**Background**

Builders of pick-and-place gantries need a short linear axis module with a carriage, ready to bolt into a machine and sold without its motor. They now build such axes themselves and lose time aligning them. We expect to sell 200 a year at a middle price.

**Goals**

- Working stroke 270 mm, with a carriage speed of 2.5 m/s reached within it.
- Payload 15 kg, centred within 50 mm of the tool face, moving horizontally.
- Driving force 600 N along the stroke. The tool face also takes 1,960 N pressed squarely into it at standstill.
- Positions repeat within 0.1 mm.
- Worn transmission parts can be changed without removing guide, carriage or motor.

**Constraints**

- At most 750 mm long, 165 mm deep and 140 mm high without the motor, and 12 kg.
- The customer's geared servo turns at up to 1,500 rpm and gives 12 N m in each acceleration, 22 N m at peak. Its coupling is 40 mm across and takes an 18 mm shaft with a 6 mm key. Its housing centres on 50 mm and has four M6 screws on a 56 mm square. It may go on either side.
- Tools use M8 threads with 12 mm centring seats on a 30 mm grid, and M5 and M6 threads with 9 mm seats on a 15 mm grid.
- The machine frame holds the axis with M8 nuts for 8 mm slots.
- The customer's M8x1 magnetic switch must find home outside the stroke and never be struck.
- The ends of travel must stand contact at 0.2 m/s and accept M10x1 shock absorbers.
- Dry indoor air, two-shift duty.

We have a general machine shop with sheet-metal work, welding and assembly. Outside suppliers cast, mould, print, extrude, harden and coat, and the usual catalogue parts are available.

---

**What 2.5 m/s in 270 mm asks for**

Speeding up over half the stroke and braking over the other half needs 2.5² / 0.27 = 23 m/s². With 15 kg of payload and an estimated 2.5 kg of carriage and belt, that is 17.5 x 23 = about 405 N. The 600 N in the brief leaves the rest for friction and turning parts.

The motor's 1,500 rpm settles the transmission. A ball screw with 20 mm lead would give 0.5 m/s. A rack would put the motor on the carriage. A toothed belt keeps the motor still and lets me choose the feed. With AT5 teeth, 20 on the pulley give 100 mm a turn and exactly 2.5 m/s, with no reserve. With 32 teeth, 600 N needs 600 x 0.0255 = 15.3 N m, more than the 12 available. I take 24 teeth: 120 mm a turn, 3 m/s at full motor speed, and 600 x 0.0191 = 11.5 N m. At 22 N m the belt pulls 1,150 N.

**Rail on the side, belt inside**

Above a 100 mm beam and the drive head's 16 mm foot, a carriage would stand 16 + 100 + 29 + 13 = 158 mm high, over the limit. I put one size 20 profile rail on the front face instead, and the top stays free for a belt channel. The depth becomes 42 mm ahead of the beam, 75 of beam and 30.5 of shaft end behind it.

Two narrow guide blocks stand 84 mm apart. The payload pushes 345 N at 83 mm ahead of the rail, and the belt pulls 405 N at 47 mm behind it. Together that is 48 N m, or about 570 N on each block. The belt also pulls 39 mm above the rail, which adds about 190 N up or down. The payload's weight adds 147 N x 83 mm = 12 N m of roll, 6 on each block. Size 20 blocks are rated above 10 kN and 100 N m, so all three are light.

The beam is a 6063 extrusion, 590 long, 75 deep and 100 high. A stock profile has no belt channel, and milling cannot make closed cells. One die also serves other strokes. The section gives two 8 mm slots on the front, rear and underside. The rail lies in a seat milled 1 mm deep, against a shoulder. Only 5 mm of aluminium lies behind it, so its M5 screws go into a steel nut strip in a closed chamber. Plastic caps close the screw holes, so the wipers run on a closed face.

**Holding the belt**

The belt is 32 mm wide, polyurethane with steel cords, 239 teeth long. I set 600 N of pretension in each strand, so neither goes slack at the working pull. At the 1,150 N peak the short strand can go slack when the carriage is driven away from the head, and can reach about 1,600 N when it is pulled toward it. The belt maker must confirm that load.

Both belt ends meet under an arm on the carriage, in one toothed clamp with seven teeth for each. The pretension therefore stays inside the clamp, and the arm carries only the driving force. The clamp's shoulders seat metal on metal and squeeze the belt by 0.1 mm. The arm sits on two 5 mm dowels 44 apart. At the 1,150 N peak and a 49.5 mm lever each takes about 1,420 N, or 72 MPa in shear.

**The drive head**

The head is milled from 6061 and holds the beam by a 16 mm foot underneath, with four M8 screws and two dowels. It stays 4 mm clear of the beam's end, so the foot is its only seat. The two strands cannot pull more than 1,200 + 1,150 = 2,350 N, acting 82 mm above the middle of the foot. The 70 x 16 neck then sees 65 MPa, and the foot at most 193 N m / 1,850 mm³ = 104 MPa across its first two screw counterbores. These are the head's weak spots. A sharp inner corner would add a notch at the neck, so it has a 3 mm radius, which ends 1 mm short of the beam.

The C45 shaft runs in two sealed 6004 bearings, each in a turned flange. One through bore centres both flanges, and both faces of the head are alike, so the shaft can be turned round for a motor on the other side. The output key's flank sees 22 N m / 9 mm / (2.5 x 22 mm) = 44 MPa. The pulley is cut from toothed bar with zero-backlash gaps, for repeatability, and shrunk onto the shaft with a key as backup. The plain far end lies under a round cover.

**The idler and its tensioner**

The far wheel carries no torque, so it is a plain turned roller on two 6001 bearings. A second outboard housing would be another large milled piece. I use the channel instead: the roller sits in a milled slider whose tongues run in undercut grooves of the beam. Two M5 screws draw the slider toward a reaction block that bears on the beam's end, and M8 screws lock both to the channel floor. With one strand slack the roller carries 2 x 1,150 = 2,300 N. The 12 mm axle then bends at 1,150 N x 12 mm / 170 mm³ = 81 MPa, which C45 takes, as it yields above 300 MPa. Slider and block stand 4 mm apart, which is left for belt stretch.

**Ends of travel and home**

The stops leave 464 mm clear. Less the 160 mm carriage and two 12 mm buffers, 280 mm remains: the stroke and 5 mm of overrun at each end. At 0.2 m/s the buffers take ½ x 17.5 x 0.2² = 0.35 J. The stops also have M10x1 threads for shock absorbers, facing steel pads on the carriage. That size takes up to about 10 J, which is contact at about 1 m/s. At 2.5 m/s it would be 55 J, too much for either, so the customer's drive must prevent that.

A magnet in the carriage's end faces the customer's switch, in a threaded sleeve under the left stop. Set 8 mm back in the sleeve, a switch that responds at 24 mm trips 1 mm past the stroke. The buffer touches with the carriage still 12 mm short of the sleeve. The switch lead can lie in a slot, and two threaded seats on the carriage's top edge take a cable chain bracket. The axis has no wiring of its own.

**Making 200 a year**

At this volume I machine the metal pieces other than the beam from bar and plate, and avoid casting tools. Most aluminium is anodised, and pulley and idler are hard anodised against wear. The end cap is printed in nylon powder, because a mould would not pay. Rail, blocks, belt, bearings, buffers and fasteners are bought.

**Assembly and a new belt**

The nut strip goes in first, then rail, caps and blocks, and the slot nuts. The head is built up around its shaft and screwed under the beam. Slider and reaction block enter from the far end. Carriage and arm follow, with the clamp hanging 2 mm open. The belt is threaded round both wheels and its ends are pushed into the clamp until they butt. With the carriage's middle 285 mm from the beam's head end, a 3 mm hex driver reaches the clamp screws through eight holes in the beam's underside. Then the belt is tensioned, the stops go on and the cap is clipped in place. A belt change needs only the cap off, the slider let go and the clamp opened. With the belt off and the coupling loosened, the shaft draws out of the head with its pulley and bearings, on the side away from the motor. The idler comes out with its slider at the far end, after the reaction block.

**Check against the brief**

- Stroke: met, 270 mm within 280.
- Speed: met by calculation, 3 m/s at 1,500 rpm.
- Force and torque: not shown yet. 600 N takes 11.5 N m, which leaves only 4 per cent of the 12 N m for losses in belt and bearings. These must be worked out before release; if they are larger, a 22-tooth pulley needs 10.5 N m and still gives 2.75 m/s. The 22 N m peak is met statically at the key (44 MPa) and the arm's dowels (72), where steel takes 100 or more, and at the head's foot (104), where 6061-T6 yields at 240. Fatigue at the foot's counterbores is still to be calculated; the belt and its clamped teeth at that peak are to be tested.
- Payload: met at the guide, with under 1 kN and about 6 N m on each block.
- 1,960 N into the tool face: met at the carriage, 980 N a block and under 20 of 240 MPa in its plate. The beam's thin wall behind the rail has yet to be checked by a sum. The machine should support the beam along its length.
- Repeatability of 0.1 mm: to be tested.
- Size: met, 669 x 148 x 125 mm. Mass: met, about 10.3 kg.
- Motor, tool and frame interfaces: met. The block screws' counterbores cut into four of the 12 mm tool seats, so those centre on part of their rim.
- Home switch: never struck; its trip point is to be tested. If that falls inside the stroke, the switch must sit deeper in its sleeve.
- Stops: threads met, buffers at 0.2 m/s to be tested. A runaway at working speed is not covered, because its 55 J exceed what an M10x1 shock absorber takes. The customer has not yet confirmed that the drive prevents it.
- Service: met if the machine leaves the access holes open.
- Dry air: met. Rail and belt lie open, so dust and hands need the machine's guard. Two-shift life is to be tested.
- Middle price: not costed.

The foot stands 16 mm below the beam, so a flat mounting surface must clear it. Used upright, the axis would need a motor brake, because the belt runs backwards under load. A torn belt would still drop the carriage, so it would also need a brake or catch that acts on the carriage itself. It has neither. The brief asks for horizontal travel, so I release the axis for that only, and its manual must forbid upright use.

design.py (build123d, millimetres) builds the pieces and their assembly, and ends with product, the parts list, where each made piece names the folder of its shop programs. Its other words: bodies: what moves as one, the first standing still; joins: how the copies of a body hold; joints: a tree, each at 0 in the pose drawn; flexible: thin and springy; stops: copies that meet at the end of a range; couples: gears, screws, belts and cables; order: each copy with the way it comes from, and how far; show: about six seconds of the product at work; stands: false if it is held, hung or bolted down; mounted: what a wall, door or bench holds; part_of: the larger machine; in_place: wound, tied or threaded where it sits; carries: the load of its use; yearly: how many are made in a year; spec: the ratings, loads, sizes and flows of such a product; tools: tool points with their payload. Part 1 of 2:

FILE: design.py
"""Toothed-belt linear axis with one side rail, 270 mm working stroke, sold without its motor.

x runs along the beam from its head end, y from its front face to the rear, z up from the head's foot.
Outlines are lists of corners (u, v, radius); turned profiles are lists of (diameter, z, chamfer).
"""
import math
from typing import NamedTuple

from build123d import *


LEFT, RIGHT, FRONT, REAR, DOWN, UP = (-1, 0, 0), (1, 0, 0), (0, -1, 0), (0, 1, 0), (0, 0, -1), (0, 0, 1)
BOTH = (-1, 1)
LEAD = 0.3  # lead-in at the mouths of holes
EDGE = 0.5  # chamfer of outer edges
CENTRE_D = 3.5  # 60 degree centre holes in shafts
DOWEL_GRIP, DOWEL_PLAY = 0.02, 0.03  # an m6 dowel is pressed into one piece and slips into the other
PITCH = {3: 0.5, 4: 0.7, 5: 0.8, 6: 1, 8: 1.25}  # ISO 261 coarse threads


class Drilling(NamedTuple):
    """A set of equal holes. Depths count from the mouths, which look toward `way`."""
    name: str
    way: tuple
    mouths: list
    d: float
    depth: float
    pitch: float = 0  # tapped
    through: bool = False
    reamed: bool = False
    seat: tuple = ()  # counterbore: diameter, depth
    centring: bool = False  # the counterbore is an H7 seat
    lead: float = LEAD
    point: float = 0  # angle of the drill's point, where it comes near another face

    @property
    def drill_d(self):
        return round(self.d - (self.pitch or 0.2 * self.reamed), 1)

    @property
    def drill_depth(self):
        return self.depth + (0 if self.through else 1.6 * self.pitch or 0.6 * self.reamed)


def mirrored(half):
    """The whole outline from its right half."""
    return half + [(-u, v, r) for u, v, r in reversed(half)]


def rectangle(u0, u1, v0, v1, r=0):
    return [(u0, v0, r), (u1, v0, r), (u1, v1, r), (u0, v1, r)]


def funnel(u, v, half, lead):
    """The lead-in of a gap that opens toward -u at (u, v); its two slanted sides are corners 0 to 1 and 2 to 3."""
    return [(u, v - half - lead, 0), (u + lead, v - half, 0), (u + lead, v + half, 0), (u, v + half + lead, 0)]


def chamfered(steps):
    """The points (diameter, z) of a turned profile, with its chamfers cut."""
    points = []
    for i, (d, z, c) in enumerate(steps):
        for other_d, other_z, _ in (steps[i - 1], steps[(i + 1) % len(steps)]) if c else ():
            share = c / math.hypot((other_d - d) / 2, other_z - z)
            points.append((d + (other_d - d) * share, z + (other_z - z) * share))
        if not c:
            points.append((d, z))
    return points


def ring_steps(bore, outside, length, bore_chamfer=LEAD, rim_chamfer=LEAD):
    return [(bore, 0, bore_chamfer), (outside, 0, rim_chamfer), (outside, length, rim_chamfer), (bore, length, bore_chamfer)]


def spacer_steps(bore, outside, length):
    return [(bore, 0, 0), (outside, 0, 0), (outside, length, LEAD), (bore, length, LEAD)]


# ---------------------------------------------------------------- layout
BEAM_L, BEAM_W, BEAM_H, BEAM_R = 590, 75, 100, 4
FOOT_T = 16  # the beam lies on the head's foot
RAIL_UP, AXIS_UP = 54, 74  # rail and pulley axes above the beam's underside
MID_Y, RAIL_Z, AXIS_Z = BEAM_W / 2, FOOT_T + RAIL_UP, FOOT_T + AXIS_UP
HEAD_HALF, HEAD_GAP = 35, 4
DRIVE_X = -HEAD_GAP - HEAD_HALF
CARRIAGE_X = 285
STOP_SPAN, STROKE = 464, 270
SWITCH_Y, SWITCH_Z = -17, -51  # the home switch's axis, from the beam's face and the rail

# ---------------------------------------------------------------- belt, 32 AT5 to ISO 17396
BELT_W, BELT_PITCH, BELT_BACK, BELT_CORD = 32, 5, 1.5, 0.6
BELT_TEETH, PULLEY_TEETH = 239, 24  # 120 mm a turn
TOOTH_H, TOOTH_TIP, TOOTH_FLANK = 1.2, 2.5, 25  # pulley and clamp have zero-backlash gaps of the same form
FEED = PULLEY_TEETH * BELT_PITCH
PULLEY_R = FEED / math.tau - BELT_CORD
ROOT_R = PULLEY_R - TOOTH_H
CENTRES = (BELT_TEETH - PULLEY_TEETH) * BELT_PITCH / 2
IDLER_X = DRIVE_X + CENTRES
FIRST_TOOTH = (CARRIAGE_X + BELT_PITCH / 2 - DRIVE_X) % BELT_PITCH  # from the pulley's top, so that the belt's ends butt under the arm's middle
PULLEY_TURN = (FIRST_TOOTH - BELT_PITCH / 2) * 360 / FEED - 90
TRACK_HALF, RIM_D, RIM_T, FLARE = BELT_W / 2 + 1, 41, 1.5, 0.5  # both wheels guide the belt between flared rims
CLAMP_SCREWS = [(x, side * 20) for x in (-30, -10, 10, 30) for side in BOTH]  # from the middle of the belt clamp, four to a belt end

# ---------------------------------------------------------------- ball guide, size 20 narrow to ISO 12090-1
RAIL_L, RAIL_W, RAIL_H, RAIL_PITCH, RAIL_SCREWS = 476, 20, 20.5, 60, 8
RAIL_SEAT = 1  # depth of the milled seat and its datum shoulder
RAIL_ROOM = 1  # the seat ends just above the rail, so the stops bear on both lips of each slot
RAIL_CBORE = (9.5, 8.5)
RAIL_CAP_T, RAIL_CAP_GRIP = 2.5, 0.08  # closure caps, driven in flush so that the wipers run on a closed face
RAIL_HALF = [(9.7, 0), (10, 0.3), (10, 5.5), (7, 8.5), (7, 11.5), (10, 14.5), (10, 16.5), (8, 18.5), (8, 20), (7.5, RAIL_H)]
RAIL_XS = [(k - (RAIL_SCREWS - 1) / 2) * RAIL_PITCH for k in range(-1, RAIL_SCREWS + 1)]  # one spare hole beyond each end
RAIL_HOLES = [Drilling("rail screws", FRONT, [(x, -RAIL_H, 0) for x in RAIL_XS[1:-1]], 6, RAIL_H, through=True, seat=RAIL_CBORE)]
BLOCK_W, BLOCK_H, BLOCK_SPACING, BLOCK_PATTERN = 44, 30, 84, (36, 32)
BLOCK_L, BLOCK_LIFT, BLOCK_PLAY, RETURN_L, WIPER_T = 49.6, 4.6, 0.04, 10, 1.2
NIPPLE_UP, WIPER_SCREW = 25.5, (22, 17)
BLOCK_SCREWS = [(i * BLOCK_PATTERN[0] / 2, k * BLOCK_PATTERN[1] / 2) for i in BOTH for k in BOTH]
BLOCK_HOLES = [Drilling("carriage screws", FRONT, [(x, -BLOCK_H, z) for x, z in BLOCK_SCREWS], 5, 6.5, PITCH[5])]

# ---------------------------------------------------------------- beam (origin: head end, middle of the underside)
SLOT_W, SLOT_SPACING = 8.2, 43  # 8 mm T-slots for M8 slot nuts
SLOT_LIP, SLOT_ROOM, SLOT_DEPTH, SLOT_BEVEL = 3, 14.2, 10, 2.5
CHANNEL_HALF, LIP_T, GROOVE_H, GROOVE_DEPTH = 25, 2, 3.5, 4  # the grooves under the lips take an optional cover strip
TROUGH_HALF, FLOOR_UP, LEDGE_UP, GUIDE_DEPTH = 23, 48, 62, 2  # return strand's trough and the slider's undercut guide
LIP_RELIEF, LIP_RELIEF_H = rectangle(400, 428, CHANNEL_HALF - 10, CHANNEL_HALF + 3, 4.5), 10  # a notch in the channel's rear lip
STRIP_L, STRIP_W, STRIP_T, STRIP_Y = BEAM_L - 0.5, 10, 6, 6  # nut strip, pushed flush into a closed chamber behind the rail
STRIP_PLAY, STRIP_SCREW_L = 0.5, 8  # set screws in the two spare holes pin it before the rail goes on
ACCESS_D = 5  # a 3 mm hex driver reaches the belt clamp's screws from below, past the return strand
CORE_D, PEG_D, PEG_L = 4.2, 3.8, 7  # core holes as extruded, and the pegs that locate the cap in them
CELL_HALF, CATCH_D, CATCH_X = 25, 7, 21.7  # the cap's hooks catch in holes through the floors of the lower slots
CORES = [(side * 31.5, z) for side in BOTH for z in (17.5, 90)]
SLOT_UPS = [RAIL_UP + side * SLOT_SPACING / 2 for side in BOTH]
RAIL_BED = (0, BEAM_L, RAIL_UP - RAIL_W / 2, RAIL_UP + RAIL_W / 2 + RAIL_ROOM)
SLOT_SEAT_DEPTH = 2
SLOT_SEATS = {10: [(BEAM_L / 2 + x, z) for z in SLOT_UPS for x in RAIL_XS],
              12: [(BEAM_L / 2 + x + RAIL_PITCH / 2, SLOT_UPS[0]) for x in RAIL_XS[1:-2]]}  # centring seats, by diameter
BOTTOM_WALL, FOOT_DOWELS, FOOT_DOWEL_L = 5, [(10, -6.5), (66, 6.5)], 16
FOOT_SCREWS = [(x, side * SLOT_SPACING / 2) for x in (18, 58) for side in BOTH]


def t_slot(u, v, inward):
    """Corners of a T-slot whose mouth lies at (u, v), in anticlockwise order round the section."""
    mouth, room = SLOT_W / 2, SLOT_ROOM / 2
    half = [(-mouth, 0, 0.5), (-mouth, SLOT_LIP, 0.5), (-room, SLOT_LIP, 0), (-room, SLOT_DEPTH - SLOT_BEVEL, 0), (SLOT_BEVEL - room, SLOT_DEPTH, 0)]
    return [(u + a * inward[1] + b * inward[0], v - a * inward[0] + b * inward[1], r) for a, b, r in mirrored(half)]


BEAM_OUTLINE = mirrored([
    *t_slot(SLOT_SPACING / 2, 0, (0, 1)), (MID_Y, 0, BEAM_R),  # slots of the underside and the rear
    *t_slot(MID_Y, SLOT_UPS[0], (-1, 0)), *t_slot(MID_Y, SLOT_UPS[1], (-1, 0)), (MID_Y, BEAM_H, BEAM_R),
    (CHANNEL_HALF, BEAM_H, 0.5), (CHANNEL_HALF, BEAM_H - LIP_T, 0.5), (CHANNEL_HALF + GROOVE_DEPTH, BEAM_H - LIP_T, 0.5),
    (CHANNEL_HALF + GROOVE_DEPTH, BEAM_H - LIP_T - GROOVE_H, 0.5), (CHANNEL_HALF, BEAM_H - LIP_T - GROOVE_H, 0.5),
    (CHANNEL_HALF, LEDGE_UP + GROOVE_H, 0.5), (CHANNEL_HALF + GUIDE_DEPTH, LEDGE_UP + GROOVE_H, 0.5), (CHANNEL_HALF + GUIDE_DEPTH, LEDGE_UP, 0.5),
    (TROUGH_HALF, LEDGE_UP, 1), (TROUGH_HALF, FLOOR_UP, 1), *t_slot(0, FLOOR_UP, (0, -1))[:5]])
BEAM_CELL = [(1.5, BOTTOM_WALL, 1), (11.5, BOTTOM_WALL, 1), (11.5, 9, 2), (15.5, 13, 2), (CELL_HALF, 13, 2),
             (CELL_HALF, 45, 2), (10, 45, 2), (10, 39, 2), (6, 35, 2), (1.5, 35, 2)]
STRIP_CHAMBER = rectangle(MID_Y - STRIP_Y - STRIP_T - STRIP_PLAY, MID_Y - STRIP_Y, RAIL_UP - (STRIP_W + STRIP_PLAY) / 2, RAIL_UP + (STRIP_W + STRIP_PLAY) / 2)
BEAM_VOIDS = [[(side * u, v, r) for u, v, r in void][::side] for void in (BEAM_CELL, STRIP_CHAMBER) for side in BOTH]
BEAM_HOLES = [
    Drilling("rail screws", FRONT, [(BEAM_L / 2 + x, RAIL_SEAT - MID_Y, RAIL_UP) for x in RAIL_XS], 5.3, STRIP_Y - RAIL_SEAT, through=True),
    *[Drilling("cap catch", way, [(BEAM_L - CATCH_X, way[1] * (MID_Y - SLOT_DEPTH), SLOT_UPS[0])], CATCH_D, MID_Y - SLOT_DEPTH - CELL_HALF, through=True, lead=0)
      for way in (FRONT, REAR)],
    Drilling("foot dowels", DOWN, [(x, y, 0) for x, y in FOOT_DOWELS], 6 + DOWEL_PLAY, BOTTOM_WALL, through=True, reamed=True),
    Drilling("driver access", DOWN, [(CARRIAGE_X + x, y, SLOT_DEPTH) for x, y in CLAMP_SCREWS], ACCESS_D, FLOOR_UP + 1 - SLOT_DEPTH, through=True, lead=0)]
STRIP_HOLES = [Drilling("rail screws", FRONT, [(x, 0, 0) for x in RAIL_XS], 5, STRIP_T, PITCH[5], through=True)]

# ---------------------------------------------------------------- drive head (origin: middle of the drive axis)
FOOT_REACH, SLOPE_START = 76, 33
FOOT_END, FOOT_TOP = FOOT_REACH - DRIVE_X, FOOT_T - AXIS_Z
HEAD_OUTLINE = [(-HEAD_HALF, HEAD_HALF, 1), (-HEAD_HALF, -SLOPE_START, 1), (AXIS_Z - SLOPE_START - HEAD_HALF, -AXIS_Z, 1), (FOOT_END, -AXIS_Z, 1),
                (FOOT_END, FOOT_TOP, 1), (HEAD_HALF, FOOT_TOP, 3), (HEAD_HALF, HEAD_HALF, 1)]  # the underside slopes at 45 degrees
FLANGE_D, FLANGE_PCD, GEARBOX_SQUARE = 68, 60, 56
FLANGE_T, CHAMBER_D, WINDOW_DEPTH, FOOT_CBORE = 6, 52, 24, (14.5, 9)
WINDOW = rectangle(-TRACK_HALF - 1, TRACK_HALF + 1, -26, 30.5, 4.5)
FLANGE_SCREWS = [(FLANGE_PCD / 2 * math.cos(a), FLANGE_PCD / 2 * math.sin(a)) for a in map(math.radians, (45, 135, 225, 315))]
HEAD_HOLES = [
    *[Drilling("gearbox screws", way, [(i * GEARBOX_SQUARE / 2, way[1] * HEAD_HALF, k * GEARBOX_SQUARE / 2) for i in BOTH for k in BOTH], 6, 12, PITCH[6])
      for way in (FRONT, REAR)],
    *[Drilling("flange screws", way, [(x, way[1] * (HEAD_HALF - FLANGE_T), z) for x, z in FLANGE_SCREWS], 3, 7, PITCH[3]) for way in (FRONT, REAR)],
    Drilling("foot screws", DOWN, [(x - DRIVE_X, y, -AXIS_Z) for x, y in FOOT_SCREWS], 9, FOOT_T, through=True, seat=FOOT_CBORE),
    Drilling("foot dowels", DOWN, [(x - DRIVE_X, y, -AXIS_Z) for x, y in FOOT_DOWELS], 6 - DOWEL_GRIP, FOOT_T, through=True, reamed=True)]

# Drive shaft and pulley, along z from the belt's middle
DRIVE_BEARING = (20, 42, 12, 27)  # 6004: bore, outside, width, inner ring's outside
PULLEY_W, PULLEY_BORE, COLLAR_D, SHOULDER, FLOAT = 2 * TRACK_HALF, 22, 26, 20, 0.1
PULLEY_SEAT_D, COLLAR_Z = PULLEY_BORE + 0.04, TRACK_HALF + RIM_T  # H7/s6: the pulley is shrunk on, and its key only backs the fit up
BEARING_END = SHOULDER + DRIVE_BEARING[2]
CLIP_T, CLIP_GROOVE_W, SHAFT_GROOVE_D = 1.2, 1.3, 19  # DIN 471 and DIN 472
JOURNAL_D, JOURNAL_END = DRIVE_BEARING[0] + 0.01, BEARING_END + 3.5  # k5 journals
STUB_D, DRIVE_END, SPARE_END = 18, 68, 54  # the keyed rear end takes the host's coupling, the plain one under the cover an encoder's clamp hub


def shaft_end(end):
    return [(JOURNAL_D, SHOULDER, 0), (JOURNAL_D, JOURNAL_END, EDGE), (STUB_D, JOURNAL_END, 0), (STUB_D, end, EDGE), (0, end, 0)]


SHAFT_STEPS = [*[(d, -z, c) for d, z, c in reversed(shaft_end(SPARE_END))], (PULLEY_SEAT_D, -SHOULDER, EDGE), (PULLEY_SEAT_D, COLLAR_Z, 0),
               (COLLAR_D, COLLAR_Z, 0), (COLLAR_D, SHOULDER, 0), *shaft_end(DRIVE_END)]
KEY_W, KEY_L, KEY_SINK, KEY_RISE = 6, 28, 3.5, 2.8  # DIN 6885 A
KEYWAY_W = KEY_W - 0.03  # P9: the keys are tight in the shaft
STUB_KEY_Z = (JOURNAL_END + DRIVE_END) / 2
KEYWAYS = [(PULLEY_BORE, 0), (STUB_D, STUB_KEY_Z)]  # diameter, middle
PULLEY_STEPS = ring_steps(PULLEY_BORE, 2 * PULLEY_R, PULLEY_W, EDGE)  # cut from AT5 toothed bar
RING_BORE = PULLEY_SEAT_D + 0.06  # the pulley's flanges and spacer slip on, and are shut in between collar and bearing
PULLEY_FLANGE_STEPS = [(RING_BORE, 0, 0), (RIM_D, 0, 0), (RIM_D, RIM_T - FLARE, 0), (2 * PULLEY_R, RIM_T, 0), (RING_BORE, RIM_T, LEAD)]
PULLEY_SPACER_STEPS = spacer_steps(RING_BORE, COLLAR_D, SHOULDER - COLLAR_Z)

# Bearing flange, along z outward from the head's face, and shaft cover, from the flange's spigot
# The host's coupling housing passes over a coupling of 40 mm, centres on a 50 g6 spigot to IEC 60072-1 and takes the head's four M6
SPIGOT_D, SPIGOT_L = 50 - 0.02, 3
PILOT_D, PILOT_L = 33, 2  # centres the cover
FLANGE_L, FLANGE_LIP, FLANGE_CBORE = HEAD_HALF - SHOULDER + 0.5, HEAD_HALF - BEARING_END - FLOAT, (6, 3.3)
FLANGE_STEPS = [(PILOT_D, SPIGOT_L, LEAD), (SPIGOT_D, SPIGOT_L, EDGE), (SPIGOT_D, 0, 0), (FLANGE_D - 0.3, 0, LEAD), (FLANGE_D - 0.3, -FLANGE_T, LEAD),
                (CHAMBER_D - 0.04, -FLANGE_T, 0), (CHAMBER_D - 0.04, -FLANGE_L, EDGE), (DRIVE_BEARING[1], -FLANGE_L, EDGE), (DRIVE_BEARING[1], -FLANGE_LIP, 0),
                (PILOT_D, -FLANGE_LIP, LEAD)]
COVER_D, COVER_H, COVER_PCD, COVER_CBORE = 50, 21.5 - SPIGOT_L, 38, (6, 3.6)
COVER_BORE, COVER_TOP = 26, 1.5
COVER_STEPS = [(0, COVER_H, 0), (COVER_D, COVER_H, EDGE), (COVER_D, 0, LEAD), (PILOT_D - 0.1, 0, 0), (PILOT_D - 0.1, -PILOT_L, LEAD),
               (COVER_BORE, -PILOT_L, LEAD), (COVER_BORE, COVER_H - COVER_TOP, 0), (0, COVER_H - COVER_TOP, 0)]
FLANGE_HOLES = [
    Drilling("flange screws", UP, [(x, y, 0) for x, y in FLANGE_SCREWS], 3.4, FLANGE_T, through=True, seat=FLANGE_CBORE, lead=0),
    Drilling("jacking threads", UP, [(side * FLANGE_PCD / 2, 0, 0) for side in BOTH], 4, FLANGE_T, PITCH[4], through=True),
    Drilling("cover screws", UP, [(side * COVER_PCD / 2, 0, SPIGOT_L) for side in BOTH], 3, SPIGOT_L + FLANGE_LIP, PITCH[3], through=True)]
COVER_HOLES = [Drilling("cover screws", UP, [(side * COVER_PCD / 2, 0, COVER_H) for side in BOTH], 3.4, COVER_H, through=True, seat=COVER_CBORE, lead=0)]

# ---------------------------------------------------------------- idler, along z from the belt's middle
IDLER_BEARING = (12, 28, 8, 17)  # 6001
IDLER_HALF, IDLER_LIP_D, IDLER_GROOVE_D = TRACK_HALF + RIM_T, 24, 29.4
BEARING_GAP = 12
STACK_HALF = BEARING_GAP / 2 + IDLER_BEARING[2]
IDLER_SEAT_D = IDLER_BEARING[1] - 0.02  # N7: the outer rings turn, and stay tight when the aluminium is warm
IDLER_RIM = [(2 * ROOT_R, TRACK_HALF), (2 * PULLEY_R, TRACK_HALF), (RIM_D, TRACK_HALF + FLARE)]
IDLER_STEPS = [(IDLER_SEAT_D, -IDLER_HALF, EDGE), (RIM_D, -IDLER_HALF, LEAD), *[(d, side * z, 0) for side in BOTH for d, z in IDLER_RIM[::side]],
               (RIM_D, IDLER_HALF, 0), (IDLER_LIP_D, IDLER_HALF, 0), (IDLER_LIP_D, STACK_HALF, 0), (IDLER_SEAT_D, STACK_HALF, 0)]
SLIDE_PLAY, FORK_HALF = 0.2, IDLER_HALF + 0.7
SLIDER_HALF = CHANNEL_HALF - SLIDE_PLAY
AXLE_HEAD_D, AXLE_HALF, AXLE_PLAY, AXLE_LEAD = 15, 24.5, 0.01, 1
AXLE_STEPS = [(0, -AXLE_HALF, 0), (AXLE_HEAD_D - 0.03, -AXLE_HALF, 0), (AXLE_HEAD_D - 0.03, -STACK_HALF, LEAD),
              (IDLER_BEARING[0] - AXLE_PLAY, -STACK_HALF, 0), (IDLER_BEARING[0] - AXLE_PLAY, AXLE_HALF, AXLE_LEAD), (0, AXLE_HALF, 0)]
# The two spacers on the axle have collars that keep them within 0.4 of its line until it is in; their noses bear on the inner rings only
SPACER_BORE, SPACER_COLLAR_D, NOSE_L = IDLER_BEARING[0] + 0.1, IDLER_LIP_D - 0.8, 1.5


def collar_and_nose(length):
    return [(SPACER_COLLAR_D, length - NOSE_L, EDGE), (AXLE_HEAD_D, length - NOSE_L, 0), (AXLE_HEAD_D, length, 0), (SPACER_BORE, length, LEAD)]


INNER_SPACER_STEPS = [(SPACER_BORE, 0, 0), (AXLE_HEAD_D, 0, 0), (AXLE_HEAD_D, NOSE_L, 0), (SPACER_COLLAR_D, NOSE_L, 0), *collar_and_nose(BEARING_GAP)]
AXLE_SPACER_STEPS = [(SPACER_BORE, 0, 0), (SPACER_COLLAR_D, 0, 0), *collar_and_nose(FORK_HALF - STACK_HALF)]
OUTER_SPACER_STEPS = spacer_steps(IDLER_LIP_D, IDLER_BEARING[1] - 0.2, BEARING_GAP)

# ---------------------------------------------------------------- tensioner (origins at the idler's height: on its axis, and on the beam's end)
SLIDER_TOP, FORK_END, POCKET_START, SLIDER_END, POCKET_HALF, REACTION_L = 14, 25, 31.5, 62.5, 12.5, 25
FORK_TIP, FORK_R, POCKET_FLOOR, KEEL_HALF = -13, 4.5, -5, 13
KEEL_Z, SLIDER_LOW = FLOOR_UP - AXIS_UP, LEDGE_UP - AXIS_UP + SLIDE_PLAY
TONGUE_HALF, TONGUE_TOP = SLIDER_HALF + GUIDE_DEPTH, SLIDER_LOW + GROOVE_H - 2 * SLIDE_PLAY
SLIDER_OUTLINE = mirrored([(KEEL_HALF, KEEL_Z, 0), (KEEL_HALF, SLIDER_LOW, 0), (TONGUE_HALF, SLIDER_LOW, 0), (TONGUE_HALF, TONGUE_TOP, 0),
                           (SLIDER_HALF, TONGUE_TOP, 0), (SLIDER_HALF, SLIDER_TOP, 0)])
FORK = rectangle(FORK_TIP - 10, FORK_END, -FORK_HALF, FORK_HALF, FORK_R)
FORK_MOUTH = funnel(FORK_TIP, 0, FORK_HALF, EDGE)
SLIDER_POCKET = rectangle(POCKET_START, SLIDER_END + 10, -POCKET_HALF, POCKET_HALF, FORK_R)
TENSION_Y, TENSION_CBORE, SLIDER_LOCK_X, REACTION_LOCK_X = 18.5, (9.5, 5.5), 47, -13
CHEEK_Y, AXLE_SCREW_L = (FORK_HALF + SLIDER_HALF) / 2, 6
SLIDER_HOLES = [
    Drilling("lock screw", UP, [(SLIDER_LOCK_X, 0, POCKET_FLOOR)], 8.5, POCKET_FLOOR - KEEL_Z, through=True),
    Drilling("axle head", FRONT, [(0, -TONGUE_HALF, 0)], AXLE_HEAD_D, TONGUE_HALF - FORK_HALF, through=True, reamed=True, lead=GUIDE_DEPTH + LEAD),
    Drilling("axle tip", FRONT, [(0, FORK_HALF, 0)], IDLER_BEARING[0], SLIDER_HALF - FORK_HALF, through=True, reamed=True),
    Drilling("tension screws", RIGHT, [(SLIDER_END, side * TENSION_Y, 0) for side in BOTH], 5, 24, PITCH[5]),
    Drilling("axle set screw", LEFT, [(FORK_TIP, CHEEK_Y, 0)], 3, 8, PITCH[3], through=True)]
EAR_T, EAR_HALF, EAR_TOP = 3, 30, 8  # the ears bear on the beam's end inside the cap
REACTION_KEEL = [(KEEL_HALF, KEEL_Z, 1), (KEEL_HALF, SLIDER_LOW, 5.5)]
REACTION_OUTLINE = mirrored([*REACTION_KEEL, (SLIDER_HALF, SLIDER_LOW, 0), (SLIDER_HALF, SLIDER_TOP, 0)])
EAR_OUTLINE = mirrored([*REACTION_KEEL, (EAR_HALF, SLIDER_LOW, 2), (EAR_HALF, EAR_TOP, 2), (SLIDER_HALF, SLIDER_TOP, 0)])
REACTION_POCKET = rectangle(-REACTION_L - 10, -2, -POCKET_HALF, POCKET_HALF, FORK_R)
REACTION_HOLES = [
    Drilling("tension screws", RIGHT, [(EAR_T, side * TENSION_Y, 0) for side in BOTH], 5.5, EAR_T + REACTION_L, through=True, seat=TENSION_CBORE),
    Drilling("lock screw", UP, [(REACTION_LOCK_X, 0, POCKET_FLOOR)], 8.5, POCKET_FLOOR - KEEL_Z, through=True)]

# ---------------------------------------------------------------- end cap (origin: the beam's far end, middle of the underside)
CAP_T, CAP_ROUND = 5, 1
CAP_OUTLINE = rectangle(-MID_Y, MID_Y, 0, BEAM_H, BEAM_R)
CAP_RIB, CAP_BOSS_D, CAP_RECESS_DEPTH = 2, 9, EAR_T + 0.2  # the back is hollow within a rim and ribs, and takes the reaction block's ears
CAP_RECESS = rectangle(CAP_RIB - MID_Y, MID_Y - CAP_RIB, CAP_RIB, BEAM_H - CAP_RIB, BEAM_R - CAP_RIB)
# Two hooks snap in on 23 degree ramps with under 10 N; pressing their barbs in through the catch holes frees the cap
HOOK_L, HOOK_T, HOOK_W, HOOK_PLAY, RAMP_L, BARB, BARB_X = 23, 3, 4, 0.3, 3, 0.7, 19
HOOK_Y, BARB_Y = CELL_HALF - HOOK_PLAY, CELL_HALF + BARB
HOOK = [(0, HOOK_Y - HOOK_T), (0, HOOK_Y), (-BARB_X, HOOK_Y), (-BARB_X, BARB_Y), (RAMP_L - HOOK_L, BARB_Y), (-HOOK_L, HOOK_Y - HOOK_PLAY), (-HOOK_L, HOOK_Y - HOOK_T)]

# ---------------------------------------------------------------- carriage (origin: middle of the tool face) and belt arm (middle of its top front edge)
CARRIAGE_L, CARRIAGE_H, CARRIAGE_T, PLATE_T = 160, 106, 40, 13
CARRIAGE_OUTLINE = rectangle(-CARRIAGE_L / 2, CARRIAGE_L / 2, -CARRIAGE_H / 2, CARRIAGE_H / 2, 1)
FACE_Y = RAIL_SEAT - BLOCK_H - PLATE_T
BLOCK_ROOM = 0.3  # below the blocks; the channel's upper wall is their datum edge
LOW_HEAD = (8.5, 3.5, 3)  # DIN 7984 M5: diameter, height, key
ARM_W, ARM_L, ARM_T, ARM_PLAY = 74, 103, 7, 0.2
TOP_HOLE_Y = 9
ARM_SCREWS, ARM_CBORE = [(side * 30, TOP_HOLE_Y) for side in BOTH], (10, 3.8)
ARM_DOWELS, ARM_DOWEL_SINK = [(side * 22, 30) for side in BOTH], 8
BUFFER_D, BUFFER_L, BUFFER_Y, BUFFER_OFF = 28, 12, -19, 33
BUFFER_PLATE, BUFFER_STUD = 2, 10
PAD_D, PAD_PROUD = 16, 0.5
PAD_T, PAD_GRIP = 5, 0.05
LARGE_SEAT, SMALL_SEAT, GRID = (12, 3), (9, 2.5), 15  # H7 seats for centring sleeves
BLOCK_CBORE = (9, LARGE_SEAT[1] + LOW_HEAD[1] + 0.2)  # the heads lie below the floors of the seats that they cut into
CORNER_X, CORNER_Z, FLAG_Y, FLAG_Z = 70, 40, 33, 48
MAGNET, MAGNET_SEAT = (6, 3), (6.1, 3.2)  # the home switch's target, NdFeB, sunk in the carriage's left end
MAGNET_AT = (-CARRIAGE_L / 2, SWITCH_Y - FACE_Y, -FLAG_Z)
CARRIAGE_SCREWS = [(side * BLOCK_SPACING / 2 + x, z) for side in BOTH for x, z in BLOCK_SCREWS]
ARM_SEAT_Z = CARRIAGE_H / 2 - ARM_T


def tool_grid(columns, row):
    return [(column * GRID, 0, side * row * GRID) for side in BOTH for column in columns[::side]]


CARRIAGE_HOLES = [
    Drilling("inner M8 tool holes", FRONT, tool_grid((-3, -1, 1, 3), 1), 8, PLATE_T, PITCH[8], through=True, seat=LARGE_SEAT, centring=True),
    Drilling("corner M8 tool holes", FRONT, [(i * CORNER_X, 0, k * CORNER_Z) for i in BOTH for k in BOTH], 8, 15, PITCH[8], seat=LARGE_SEAT, centring=True, point=140),
    Drilling("inner M6 tool holes", FRONT, tool_grid((0,), 1), 6, PLATE_T, PITCH[6], through=True, seat=SMALL_SEAT, centring=True),
    Drilling("outer M6 tool holes", FRONT, tool_grid((-2, 2), 2), 6, 14, PITCH[6], seat=SMALL_SEAT, centring=True),
    Drilling("M5 tool holes", FRONT, tool_grid((-3, -1, 1, 3), 2), 5, 13, PITCH[5], seat=SMALL_SEAT, centring=True),
    Drilling("block screws", FRONT, [(x, 0, z) for x, z in CARRIAGE_SCREWS], 5.5, PLATE_T, through=True, seat=BLOCK_CBORE),
    Drilling("arm screws", UP, [(x, y, ARM_SEAT_Z) for x, y in ARM_SCREWS], 5, 10, PITCH[5]),
    Drilling("arm dowels", UP, [(x, y, ARM_SEAT_Z) for x, y in ARM_DOWELS], 5 - DOWEL_GRIP, ARM_DOWEL_SINK, reamed=True),
    Drilling("chain bracket holes", UP, [(side * 3 * GRID, TOP_HOLE_Y, CARRIAGE_H / 2) for side in BOTH], 6, 13, PITCH[6], seat=SMALL_SEAT, centring=True),
    Drilling("magnet seat", LEFT, [MAGNET_AT], *MAGNET_SEAT),
    *[hole for way in (LEFT, RIGHT) for x in [way[0] * CARRIAGE_L / 2] for hole in (
        Drilling("buffer stud", way, [(x, BUFFER_Y - FACE_Y, BUFFER_OFF)], 6, 12, PITCH[6]),
        Drilling("switch flag holes", way, [(x, FLAG_Y, side * FLAG_Z) for side in BOTH], 4, 8, PITCH[4]))]]
PAD_STEPS = [(0, 0, 0), (PAD_D + PAD_GRIP, 0, EDGE), (PAD_D + PAD_GRIP, PAD_T, LEAD), (0, PAD_T, 0)]

# One toothed clamp holds both belt ends, so the pretension stays within it. It enters a groove under the arm, whose walls guide the belt's
# edges and seat on the clamp's shoulders: the screws draw metal on metal, and the belt's back is squeezed by a set amount
CLAMP_TEETH = 7  # to each end: the belt maker's rule for clamped ends, and all that the arm covers
CLAMP_L, CLAMP_W, CLAMP_T, CLAMP_STEP, CLAMP_BEVEL = ARM_W - ARM_PLAY, 47, 8, 3, 3
BELT_SQUEEZE, BELT_LEAD, GROOVE_HALF = 0.1, 1, BELT_W / 2 + 0.3
CLAMP_HALF = GROOVE_HALF - 0.1  # of the toothed part
CLAMP_Y, CLAMP_DOWN = MID_Y - FACE_Y, 14.5  # from the arm's origin to the middle of the clamp's teeth
ARM_TOP_Z = RAIL_Z + CARRIAGE_H / 2
ARM_PAD_T, ARM_WALL_T = CLAMP_DOWN - BELT_BACK + BELT_SQUEEZE, CLAMP_DOWN + CLAMP_STEP
ARM_OUTLINE = rectangle(-CLAMP_L / 2, CLAMP_L / 2, 0, ARM_L)
ARM_STEPS = [(0, ARM_T), (CARRIAGE_T, 5.5)]  # start and thickness: on the carriage, and over the beam's lip
BELT_GROOVE = [(CLAMP_Y + u, v, r) for u, v, r in mirrored([(GROOVE_HALF + EDGE, -ARM_WALL_T, 0), (GROOVE_HALF, EDGE - ARM_WALL_T, 0), (GROOVE_HALF, -ARM_PAD_T, 0)])]
GROOVE_MOUTHS = [[(side * u, v, r) for u, v, r in funnel(-CLAMP_L / 2, CLAMP_Y, GROOVE_HALF, BELT_LEAD)][::side] for side in BOTH]
ARM_HOLES = [
    Drilling("arm screws", UP, [(x, y, 0) for x, y in ARM_SCREWS], 5.5, ARM_T, through=True, seat=ARM_CBORE),
    Drilling("arm dowels", DOWN, [(x, y, -ARM_T) for x, y in ARM_DOWELS], 5 + DOWEL_PLAY, 4.4, reamed=True),
    Drilling("clamp screws", DOWN, [(x, CLAMP_Y + y, -ARM_WALL_T) for x, y in CLAMP_SCREWS], 4, 12.5, PITCH[4])]
CLAMP_HOLES = [Drilling("clamp screws", DOWN, [(x, y, -CLAMP_T) for x, y in CLAMP_SCREWS], 4.3, CLAMP_T - CLAMP_STEP, through=True)]


def tooth(u, v, rise=0):
    """An AT5 tooth, or its gap, that hangs below (u, v); its flanks run on by rise."""
    tip = TOOTH_TIP / 2
    root = tip + (TOOTH_H + rise) * math.tan(math.radians(TOOTH_FLANK))
    return [(u - root, v + rise, 0), (u - tip, v - TOOTH_H, 0), (u + tip, v - TOOTH_H, 0), (u + root, v + rise, 0)]


CLAMP_GAPS = [corner for k in range(CLAMP_TEETH + 1) for corner in tooth((k + 0.5) * BELT_PITCH, 0)][:-2]  # half a gap at the end clears the next tooth
CLAMP_OUTLINE = mirrored([(CLAMP_L / 2 - CLAMP_BEVEL, -CLAMP_T, 0), (CLAMP_L / 2, CLAMP_BEVEL - CLAMP_T, 0), (CLAMP_L / 2, -TOOTH_H, 0), *CLAMP_GAPS[::-1]])

# ---------------------------------------------------------------- stop and switch holder (origins: on the beam's face, at the rail's height)
STOP_T, STOP_H, STOP_DEPTH, STOP_BEVEL = 18, 80, 30, 4
NOTCH_W, NOTCH_DEPTH, BRACKET_SCREW_Y = 21.5, 20.5, -7.5
STOP_XS = [BEAM_L / 2 + side * (STOP_SPAN + STOP_T) / 2 for side in BOTH]
STOP_OUTLINE = [(0, -STOP_H / 2, 0), (0, STOP_H / 2, 0), (STOP_BEVEL - STOP_DEPTH, STOP_H / 2, 0), (-STOP_DEPTH, STOP_H / 2 - STOP_BEVEL, 0),
                (-STOP_DEPTH, STOP_BEVEL - STOP_H / 2, 0), (STOP_BEVEL - STOP_DEPTH, -STOP_H / 2, 0)]
STOP_HOLES = [
    Drilling("shock absorber threads", RIGHT, [(STOP_T / 2, BUFFER_Y, side * BUFFER_OFF) for side in BOTH], 10, STOP_T, 1, through=True),  # M10x1
    Drilling("bracket threads", RIGHT, [(STOP_T / 2, BRACKET_SCREW_Y, side * BUFFER_OFF) for side in BOTH], 4, STOP_T, PITCH[4], through=True),
    Drilling("stop screws", REAR, [(0, 0, side * SLOT_SPACING / 2) for side in BOTH], 8.5, STOP_DEPTH, through=True)]
WASHER = (8.4, 13, 1.2)
NUT_L, NUT_HOLE, NUT_W, NUT_T, NUT_NOSE = 25, 8, 13.5, 6, (7.6, 1.8)
NUT_BALL_D, NUT_BALL_X = 4, 11  # a sprung ball bears on the slot's floor and keeps the nut where it is set
SPARE_NUT_X, NUT_SCREW_L = 25, 8  # a nut for accessories, parked in the upper slot
SLEEVE_D, EYE_L = 13, 4
SLEEVE_NOSE_D, SLEEVE_NOSE_L, SLEEVE_GRIP = 10, 6, 0.04
TAB_HALF, TAB_R, TAB_PLAY = 4.5, 3, 0.1  # the bracket's tab lies flush in a pocket of the stop, which keeps it from turning
TAB_FRONT, TAB_REAR, TAB_TOP = BRACKET_SCREW_Y - TAB_HALF, BRACKET_SCREW_Y + TAB_HALF, TAB_HALF - BUFFER_OFF
TAB_POCKET = rectangle(TAB_FRONT - TAB_PLAY, TAB_REAR + TAB_PLAY, SWITCH_Z, TAB_TOP + TAB_PLAY, TAB_R + TAB_PLAY)
EYE = rectangle(SWITCH_Y - SLEEVE_D / 2, SWITCH_Y + SLEEVE_D / 2, SWITCH_Z - SLEEVE_D / 2, SWITCH_Z + SLEEVE_D / 2, 6)
BRACKET_OUTLINE = [(TAB_REAR, TAB_TOP, TAB_R), (TAB_FRONT, TAB_TOP, TAB_R), (TAB_FRONT, EYE[3][1], 3.5), EYE[3], EYE[0], EYE[1],
                   (EYE[1][0], -48.5, 3.5), (TAB_REAR, -45, 2)]
BRACKET_HOLES = [
    Drilling("sleeve seat", RIGHT, [(EYE_L, SWITCH_Y, SWITCH_Z)], SLEEVE_NOSE_D, EYE_L, through=True, reamed=True, lead=EDGE),
    Drilling("bracket screw", RIGHT, [(EYE_L, BRACKET_SCREW_Y, -BUFFER_OFF)], 4.3, EYE_L, through=True, lead=0)]
# The sleeve takes the host's M8x1 magnetic proximity switch to IEC 60947-5-2. One of 1 mT sees the carriage's magnet from 24 mm: set 8 mm
# back in the sleeve, it trips 1 mm past the stroke and 4 mm before the buffer touches, and nothing can strike it
SLEEVE_L, SLEEVE_THREAD = STOP_T - EYE_L, (8, 1)
SLEEVE_STEPS = [(SLEEVE_THREAD[0], -SLEEVE_NOSE_L, 0), (SLEEVE_NOSE_D + SLEEVE_GRIP, -SLEEVE_NOSE_L, LEAD), (SLEEVE_NOSE_D + SLEEVE_GRIP, 0, 0),
                (SLEEVE_D, 0, 0.8), (SLEEVE_D, SLEEVE_L, EDGE), (SLEEVE_THREAD[0], SLEEVE_L, LEAD)]
SLEEVE_GROOVE = (10.5, 5, 2)  # diameter, start, width
SLEEVE_FLATS = 11  # ahead of the groove: a spanner holds the sleeve against the switch's lock nut

FREE_TRAVEL = STOP_SPAN - CARRIAGE_L - 2 * BUFFER_L  # the stroke and 5 mm of overrun at each end
TRAVEL = [BEAM_L / 2 + side * FREE_TRAVEL / 2 - CARRIAGE_X for side in BOTH]
WORKING = [BEAM_L / 2 + side * STROKE / 2 - CARRIAGE_X for side in BOTH]
CAP_HEADS = {3: (5.5, 3, 2.5), 4: (7, 4, 3), 5: (8.5, 5, 4), 8: (13, 8, 6)}  # ISO 4762: diameter, height, key
STANDING, HANGING = (Align.CENTER, Align.CENTER, Align.MIN), (Align.CENTER, Align.CENTER, Align.MAX)


# ================================================================ features
def outline(corners, plane=Plane.XY):
    """A sketch on the plane, with each corner rounded by its radius."""
    with BuildSketch(plane) as sketch:
        Polygon(*[(u, v) for u, v, _ in corners], align=None)
        for radius in {r for _, _, r in corners if r}:
            fillet([sketch.vertices().sort_by_distance((u, v, 0))[0] for u, v, r in corners if r == radius], radius)
    return sketch.sketch


def half_section(steps):
    return outline([(d / 2, z, 0) for d, z in chamfered(steps)], Plane.XZ)


def facing(point, way, along=None):
    """The place at point whose z looks toward way."""
    return Plane(point, x_dir=along or (REAR if way[0] else RIGHT), z_dir=way).location


def bore(d, depth, lead):
    """Cuts a flat-bottomed bore with a chamfered mouth at the current locations."""
    Cylinder(d / 2, depth, align=HANGING, mode=Mode.SUBTRACT)
    if lead:
        Cone(d / 2, d / 2 + lead, lead, align=HANGING, mode=Mode.SUBTRACT)


def centre_hole(z):
    with Locations(facing((0, 0, z), UP if z > 0 else DOWN)):
        Cone(0, CENTRE_D / 2, CENTRE_D * math.cos(math.radians(30)), align=HANGING, mode=Mode.SUBTRACT)


def drill(drillings):
    """Cuts sets of holes into the part that is being built."""
    for hole in drillings:
        with Locations(*[facing(mouth, hole.way) for mouth in hole.mouths]):
            bore(*(hole.seat or (hole.d, hole.depth)), hole.lead)
            if hole.seat:
                Hole(hole.d / 2, hole.depth)
            if hole.drill_depth > hole.depth:
                Hole(hole.drill_d / 2, hole.drill_depth)
            if hole.point:
                with Locations((0, 0, -hole.drill_depth)):
                    Cone(0, hole.drill_d / 2, hole.drill_d / 2 / math.tan(math.radians(hole.point / 2)), align=HANGING, mode=Mode.SUBTRACT)


# ================================================================ made pieces
def make_beam():
    with BuildPart() as beam:
        extrude(outline(BEAM_OUTLINE, Plane.YZ), BEAM_L, RIGHT)
        for void in BEAM_VOIDS:
            extrude(outline(void, Plane.YZ), BEAM_L, RIGHT, mode=Mode.SUBTRACT)
        with BuildSketch(Plane.YZ), Locations(*CORES):
            Circle(CORE_D / 2)
        extrude(amount=BEAM_L, mode=Mode.SUBTRACT)
        front = Plane.XZ.offset(MID_Y)
        extrude(outline(rectangle(*RAIL_BED), front), RAIL_SEAT, REAR, mode=Mode.SUBTRACT)
        with BuildSketch(front):
            for d, places in SLOT_SEATS.items():
                with Locations(*places):
                    Circle(d / 2)
        extrude(amount=-SLOT_SEAT_DEPTH, mode=Mode.SUBTRACT)
        extrude(outline(LIP_RELIEF, Plane.XY.offset(BEAM_H)), LIP_RELIEF_H, DOWN, mode=Mode.SUBTRACT)
        drill(BEAM_HOLES)
    return beam.part


def make_nut_strip():
    with BuildPart() as strip:
        Box(STRIP_L, STRIP_T, STRIP_W, align=(Align.CENTER, Align.MIN, Align.CENTER))
        drill(STRIP_HOLES)
    return strip.part


def make_head():
    with BuildPart() as head:
        extrude(outline(HEAD_OUTLINE, Plane.XZ), HEAD_HALF, both=True)
        chamfer(head.faces().filter_by(Axis.Y).edges(), EDGE)
        with Locations(*[facing((0, way[1] * HEAD_HALF, 0), way) for way in (FRONT, REAR)]):
            bore(FLANGE_D, FLANGE_T, LEAD)
            with Locations((0, 0, -FLANGE_T)):
                bore(CHAMBER_D, HEAD_HALF, EDGE)
        extrude(outline(WINDOW, Plane.YZ.offset(HEAD_HALF)), WINDOW_DEPTH, LEFT, mode=Mode.SUBTRACT)
        drill(HEAD_HOLES)
    return head.part


def make_bearing_flange():
    with BuildPart() as flange:
        revolve(half_section(FLANGE_STEPS), Axis.Z)
        drill(FLANGE_HOLES)
    return flange.part


def make_shaft_cover():
    with BuildPart() as cover:
        revolve(half_section(COVER_STEPS), Axis.Z)
        drill(COVER_HOLES)
    return cover.part


def make_drive_shaft():
    with BuildPart() as shaft:
        revolve(half_section(SHAFT_STEPS), Axis.Z)
        for z in (-SPARE_END, DRIVE_END):
            centre_hole(z)
        for z in (-BEARING_END - CLIP_GROOVE_W, BEARING_END):
            revolve(outline(rectangle(SHAFT_GROOVE_D / 2, COLLAR_D / 2, z, z + CLIP_GROOVE_W), Plane.XZ), Axis.Z, mode=Mode.SUBTRACT)
        for d, z in KEYWAYS:
            with BuildSketch(Plane.YZ.offset(d / 2 - KEY_SINK)), Locations((0, z)):
                SlotOverall(KEY_L, KEYWAY_W, rotation=90)
            extrude(amount=KEY_W, mode=Mode.SUBTRACT)
    return shaft.part


def make_drive_pulley():
    gap = outline(tooth(0, PULLEY_R, rise=0.5))
    with BuildPart() as pulley:
        revolve(half_section(PULLEY_STEPS), Axis.Z)
        with BuildSketch():
            with PolarLocations(0, PULLEY_TEETH, start_angle=180 / PULLEY_TEETH):
                add(gap)
            Rectangle(PULLEY_BORE / 2 + KEY_RISE, KEY_W, align=(Align.MIN, Align.CENTER))
        extrude(amount=PULLEY_W, mode=Mode.SUBTRACT)
    return pulley.part


def ring(steps):
    with BuildPart() as part:
        revolve(half_section(steps), Axis.Z)
    return part.part


def make_pulley_flange():
    return ring(PULLEY_FLANGE_STEPS)


def make_pulley_spacer():
    return ring(PULLEY_SPACER_STEPS)


def make_inner_spacer():
    return ring(INNER_SPACER_STEPS)


def make_outer_spacer():
    return ring(OUTER_SPACER_STEPS)


def make_axle_spacer():
    return ring(AXLE_SPACER_STEPS)


def make_idler():
    with BuildPart() as idler:
        revolve(half_section(IDLER_STEPS), Axis.Z)
        with Locations((0, 0, -STACK_HALF)):
            Cylinder(IDLER_GROOVE_D / 2, CLIP_GROOVE_W, align=HANGING, mode=Mode.SUBTRACT)
    return idler.part


def make_idler_axle():
    with BuildPart() as axle:
        revolve(half_section(AXLE_STEPS), Axis.Z)
        centre_hole(AXLE_HALF)
    return axle.part


def make_tension_slider():
    with BuildPart() as slider:
        extrude(outline(SLIDER_OUTLINE, Plane.YZ.offset(FORK_TIP)), SLIDER_END - FORK_TIP, RIGHT)
        top = Plane.XY.offset(SLIDER_TOP)
        for cut in (FORK, FORK_MOUTH):
            extrude(outline(cut, top), SLIDER_TOP - KEEL_Z, DOWN, mode=Mode.SUBTRACT)
        extrude(outline(SLIDER_POCKET, top), SLIDER_TOP - POCKET_FLOOR, DOWN, mode=Mode.SUBTRACT)
        drill(SLIDER_HOLES)
    return slider.part


def make_reaction_block():
    with BuildPart() as block:
        extrude(outline(REACTION_OUTLINE, Plane.YZ), REACTION_L, LEFT)
        extrude(outline(EAR_OUTLINE, Plane.YZ), EAR_T, RIGHT)
        extrude(outline(REACTION_POCKET, Plane.XY.offset(SLIDER_TOP)), SLIDER_TOP - POCKET_FLOOR, DOWN, mode=Mode.SUBTRACT)
        drill(REACTION_HOLES)
    return block.part


def make_end_cap():
    with BuildPart() as cap:
        extrude(outline(CAP_OUTLINE, Plane.YZ), CAP_T, RIGHT)
        fillet(cap.faces().sort_by(Axis.X)[-1].edges(), CAP_ROUND)
        extrude(outline(CAP_RECESS, Plane.YZ), CAP_RECESS_DEPTH, RIGHT, mode=Mode.SUBTRACT)
        with BuildSketch(Plane.YZ):
            with Locations((0, SLOT_UPS[0])):
                Rectangle(BEAM_W, HOOK_W)
            Rectangle(CAP_RIB, SLOT_UPS[0], align=(Align.CENTER, Align.MIN))
            with Locations(*CORES):
                Circle(CAP_BOSS_D / 2)
        extrude(amount=CAP_RECESS_DEPTH)
        with BuildSketch(Plane.YZ), Locations(*CORES):
            Circle(PEG_D / 2)
        extrude(amount=-PEG_L)
        chamfer(cap.edges().group_by(Axis.X)[0], EDGE)
        for side in BOTH:
            extrude(outline([(x, side * y, 0) for x, y in HOOK][::side], Plane.XY.offset(SLOT_UPS[0])), HOOK_W / 2, both=True)
    return cap.part


def make_carriage():
    with BuildPart() as carriage:
        extrude(outline(CARRIAGE_OUTLINE, Plane.XZ), CARRIAGE_T, REAR)
        chamfer(carriage.faces().filter_by(Axis.Y).edges(), EDGE)
        extrude(outline(rectangle(PLATE_T, CARRIAGE_T, -BLOCK_W / 2 - BLOCK_ROOM, BLOCK_W / 2), Plane.YZ), CARRIAGE_L / 2, both=True, mode=Mode.SUBTRACT)
        extrude(outline(rectangle(-ARM_W / 2, ARM_W / 2, ARM_SEAT_Z, CARRIAGE_H / 2), Plane.XZ), CARRIAGE_T, REAR, mode=Mode.SUBTRACT)
        with Locations(*[facing((way[0] * CARRIAGE_L / 2, BUFFER_Y - FACE_Y, -BUFFER_OFF), way) for way in (LEFT, RIGHT)]):
            bore(PAD_D, PAD_T - PAD_PROUD, LEAD)
        drill(CARRIAGE_HOLES)
    return carriage.part


def make_belt_arm():
    with BuildPart() as arm:
        extrude(outline(ARM_OUTLINE), ARM_WALL_T, DOWN)
        chamfer(arm.faces().sort_by(Axis.Z)[-1].edges(), EDGE)
        for start, thickness in ARM_STEPS:
            extrude(outline(rectangle(start, ARM_L - CLAMP_W, -ARM_WALL_T, -thickness), Plane.YZ), ARM_W / 2, both=True, mode=Mode.SUBTRACT)
        extrude(outline(BELT_GROOVE, Plane.YZ), ARM_W / 2, both=True, mode=Mode.SUBTRACT)
        for lead_in in GROOVE_MOUTHS:
            extrude(outline(lead_in, Plane.XY.offset(-ARM_PAD_T)), ARM_WALL_T - ARM_PAD_T, DOWN, mode=Mode.SUBTRACT)
        drill(ARM_HOLES)
    return arm.part


def make_belt_clamp():
    with BuildPart() as clamp:
        extrude(outline(CLAMP_OUTLINE, Plane.XZ), CLAMP_W / 2, both=True)
        with BuildSketch():
            Rectangle(CLAMP_L, CLAMP_W)
            Rectangle(CLAMP_L, 2 * CLAMP_HALF, mode=Mode.SUBTRACT)
        extrude(amount=-CLAMP_STEP, mode=Mode.SUBTRACT)
        drill(CLAMP_HOLES)
    return clamp.part


def make_strike_pad():
    with BuildPart() as pad:
        revolve(half_section(PAD_STEPS), Axis.Z)
    return pad.part


def make_stop():
    with BuildPart() as stop:
        extrude(outline(STOP_OUTLINE, Plane.YZ), STOP_T / 2, both=True)
        chamfer(stop.faces().filter_by(Axis.X).edges(), EDGE)
        Box(STOP_T, NOTCH_DEPTH, NOTCH_W, align=(Align.CENTER, Align.MAX, Align.CENTER), mode=Mode.SUBTRACT)
        extrude(outline(TAB_POCKET, Plane.YZ.offset(-STOP_T / 2)), EYE_L, RIGHT, mode=Mode.SUBTRACT)
        drill(STOP_HOLES)
    return stop.part


def make_switch_bracket():
    with BuildPart() as bracket:
        extrude(outline(BRACKET_OUTLINE, Plane.YZ), EYE_L, RIGHT)
        drill(BRACKET_HOLES)
    return bracket.part

def make_switch_sleeve():
    d, start, width = SLEEVE_GROOVE
    with BuildPart() as sleeve:
        revolve(half_section(SLEEVE_STEPS), Axis.Z)
        revolve(outline(rectangle(d / 2, SLEEVE_D, start, start + width), Plane.XZ), Axis.Z, mode=Mode.SUBTRACT)
        with BuildSketch(Plane.XY.offset(SLEEVE_L)):
            Rectangle(2 * SLEEVE_D, SLEEVE_D)
            Rectangle(SLEEVE_FLATS, SLEEVE_D, mode=Mode.SUBTRACT)
        extrude(amount=start + width / 2 - SLEEVE_L, mode=Mode.SUBTRACT)
    return sleeve.part


# ================================================================ bought pieces
def rail_section(play=0):
    with BuildSketch(Plane.YZ) as section:
        Polygon(*[(-h, side * w) for side in (1, -1) for w, h in RAIL_HALF[::side]], align=None)
        if play:
            offset(amount=play, kind=Kind.INTERSECTION)
    return section.sketch


def block_section(inset):
    return outline(rectangle(inset - BLOCK_H, -BLOCK_LIFT, inset - BLOCK_W / 2, BLOCK_W / 2 - inset, 1), Plane.YZ)


def make_rail():
    with BuildPart() as rail:
        extrude(rail_section(), RAIL_L / 2, both=True)
        drill(RAIL_HOLES)
    return rail.part


def make_rail_cap():
    with BuildPart() as cap:
        Cylinder((RAIL_CBORE[0] + RAIL_CAP_GRIP) / 2, RAIL_CAP_T, align=HANGING)
        chamfer(cap.faces().sort_by(Axis.Z)[0].edges(), EDGE)
    return cap.part


def make_guide_block():
    with BuildPart() as block:
        reach = 0
        for inset, length in ((0, BLOCK_L / 2), (0.5, RETURN_L), (0.8, WIPER_T)):
            reach += length
            extrude(block_section(inset), reach, both=True)
        extrude(rail_section(BLOCK_PLAY), reach, both=True, mode=Mode.SUBTRACT)
        for side in BOTH:
            with BuildSketch(Plane.YZ.offset(side * reach)):
                with Locations((-WIPER_SCREW[0], -WIPER_SCREW[1]), (-WIPER_SCREW[0], WIPER_SCREW[1])):
                    Circle(3)
                    RegularPolygon(1.25, 6, major_radius=False, mode=Mode.SUBTRACT)
                with Locations((-NIPPLE_UP, 0)):
                    RegularPolygon(2.5, 6, major_radius=False)
                    Circle(1.2, mode=Mode.SUBTRACT)
            extrude(amount=side * 1.6)
        drill(BLOCK_HOLES)
    return block.part


def make_belt():
    corners = []
    for k in range(BELT_TEETH):
        half, run = divmod(FIRST_TOOTH + k * BELT_PITCH, CENTRES + FEED / 2)  # a strand and the wheel that follows it
        along = min(run, CENTRES)
        place = Location((CENTRES - along if half else along, 0), -180 * half - (run - along) * 360 / FEED)
        corners += [(place * Pos(u, v)).position for u, v, _ in tooth(0, PULLEY_R)]
    with BuildPart() as belt:
        with BuildSketch(Plane.XZ):
            with Locations((CENTRES / 2, 0)):
                SlotCenterToCenter(CENTRES, 2 * (PULLEY_R + BELT_BACK))
            Polygon(*corners[::-1], align=None, mode=Mode.SUBTRACT)
        extrude(amount=BELT_W / 2, both=True)
    return belt.part


def make_inner_ring(bore, outside, width, split):
    return ring(ring_steps(bore, split, width, EDGE, 0))


def make_outer_ring(bore, outside, width, split):
    return ring(ring_steps(split + 0.1, outside, width, LEAD, EDGE))


def make_circlip(bore, outside, lug_circle):
    with BuildPart() as clip:
        with BuildSketch():
            Circle(outside / 2)
            Circle(bore / 2, mode=Mode.SUBTRACT)
            with Locations((lug_circle / 2, -2.6), (lug_circle / 2, 2.6)):
                Circle(2)
                Circle(0.9, mode=Mode.SUBTRACT)
            Rectangle(outside, 2, align=(Align.MIN, Align.CENTER), mode=Mode.SUBTRACT)
        extrude(amount=CLIP_T)
    return clip.part


def make_key():
    with BuildPart() as key:
        with BuildSketch(Plane.YZ):
            SlotOverall(KEY_L, KEY_W, rotation=90)
        extrude(amount=KEY_W)
    return key.part


def make_slot_nut():
    """z = 0 is the face that bears on the slot's lips."""
    nose, nose_h = NUT_NOSE
    section = mirrored([(NUT_W / 2 - 2, -NUT_T, 0), (NUT_W / 2, 2 - NUT_T, 0), (NUT_W / 2, 0, 0), (nose / 2 + 0.15, 0, 0), (nose / 2, nose_h, 0)])
    with BuildPart() as nut:
        extrude(outline(section, Plane.YZ.offset(-NUT_HOLE)), NUT_L, RIGHT)
        Hole(4)
        with Locations((NUT_BALL_X, 0, SLOT_LIP - SLOT_DEPTH + NUT_BALL_D / 2)):
            Sphere(NUT_BALL_D / 2)
    return nut.part


def make_magnet():
    with BuildPart() as magnet:
        Cylinder(MAGNET[0] / 2, MAGNET[1], align=STANDING)
        chamfer(magnet.edges().filter_by(GeomType.CIRCLE), 0.15)
    return magnet.part


def make_buffer():
    with BuildPart() as buffer:
        Cylinder(BUFFER_D / 2, BUFFER_L - BUFFER_PLATE, align=STANDING)
        fillet(buffer.faces().sort_by(Axis.Z)[-1].edges(), 1.5)
    return buffer.part


def make_buffer_stud():
    with BuildPart() as stud:
        Cylinder(BUFFER_D / 2, BUFFER_PLATE, align=STANDING)
        Cylinder(3, BUFFER_STUD, align=HANGING)
        chamfer(stud.faces().sort_by(Axis.Z)[0].edges(), EDGE)
    return stud.part


def make_dowel(d, length):
    with BuildPart() as dowel:
        Cylinder(d / 2, length, align=STANDING)
        chamfer(dowel.edges().filter_by(GeomType.CIRCLE), d / 10)
    return dowel.part


def make_screw(d, length, head=None, crown=None):
    head_d, head_h, key = head or CAP_HEADS[d]
    with BuildPart() as screw:
        Cylinder(d / 2, length, align=HANGING)
        chamfer(screw.faces().sort_by(Axis.Z)[0].edges(), min(0.12 * d, 0.6))
        if head_h:
            Cylinder(head_d / 2, head_h, align=STANDING)
            fillet(screw.faces().sort_by(Axis.Z)[-1].edges(), crown or d / 10)
        with BuildSketch(Plane.XY.offset(head_h)):
            RegularPolygon(key / 2, 6, major_radius=False)
        extrude(amount=-0.55 * (head_h or d), mode=Mode.SUBTRACT)
    return screw.part


# ================================================================ assembly
if __name__ == "__main__":
    drive = facing((DRIVE_X, MID_Y, AXIS_Z), REAR) * Rot(0, 0, PULLEY_TURN)
    idle = facing((IDLER_X, MID_Y, AXIS_Z), REAR)
    head_faces = [facing((DRIVE_X, MID_Y + way[1] * HEAD_HALF, AXIS_Z), way) for way in (FRONT, REAR)]
    tool_face = Pos(CARRIAGE_X, FACE_Y, RAIL_Z)
    arm_top = Pos(CARRIAGE_X, FACE_Y, ARM_TOP_Z)
    blocks = [Pos(CARRIAGE_X + side * BLOCK_SPACING / 2, RAIL_SEAT, RAIL_Z) for side in BOTH]
    carriage_ends = [facing((CARRIAGE_X + way[0] * CARRIAGE_L / 2, BUFFER_Y, RAIL_Z), way) for way in (LEFT, RIGHT)]
    stop_bolts = [facing((x, 0, FOOT_T + z), FRONT, inward) for x, inward in zip(STOP_XS, (RIGHT, LEFT)) for z in SLOT_UPS]
    foot_bolts = [facing((x, MID_Y + y, FOOT_T), DOWN) for x, y in FOOT_SCREWS]
    lock_bolts = [facing((x, MID_Y, FOOT_T + FLOOR_UP), UP, LEFT) for x in (IDLER_X + SLIDER_LOCK_X, BEAM_L + REACTION_LOCK_X)]
    spare_bolt = facing((SPARE_NUT_X, 0, FOOT_T + SLOT_UPS[1]), FRONT, LEFT)
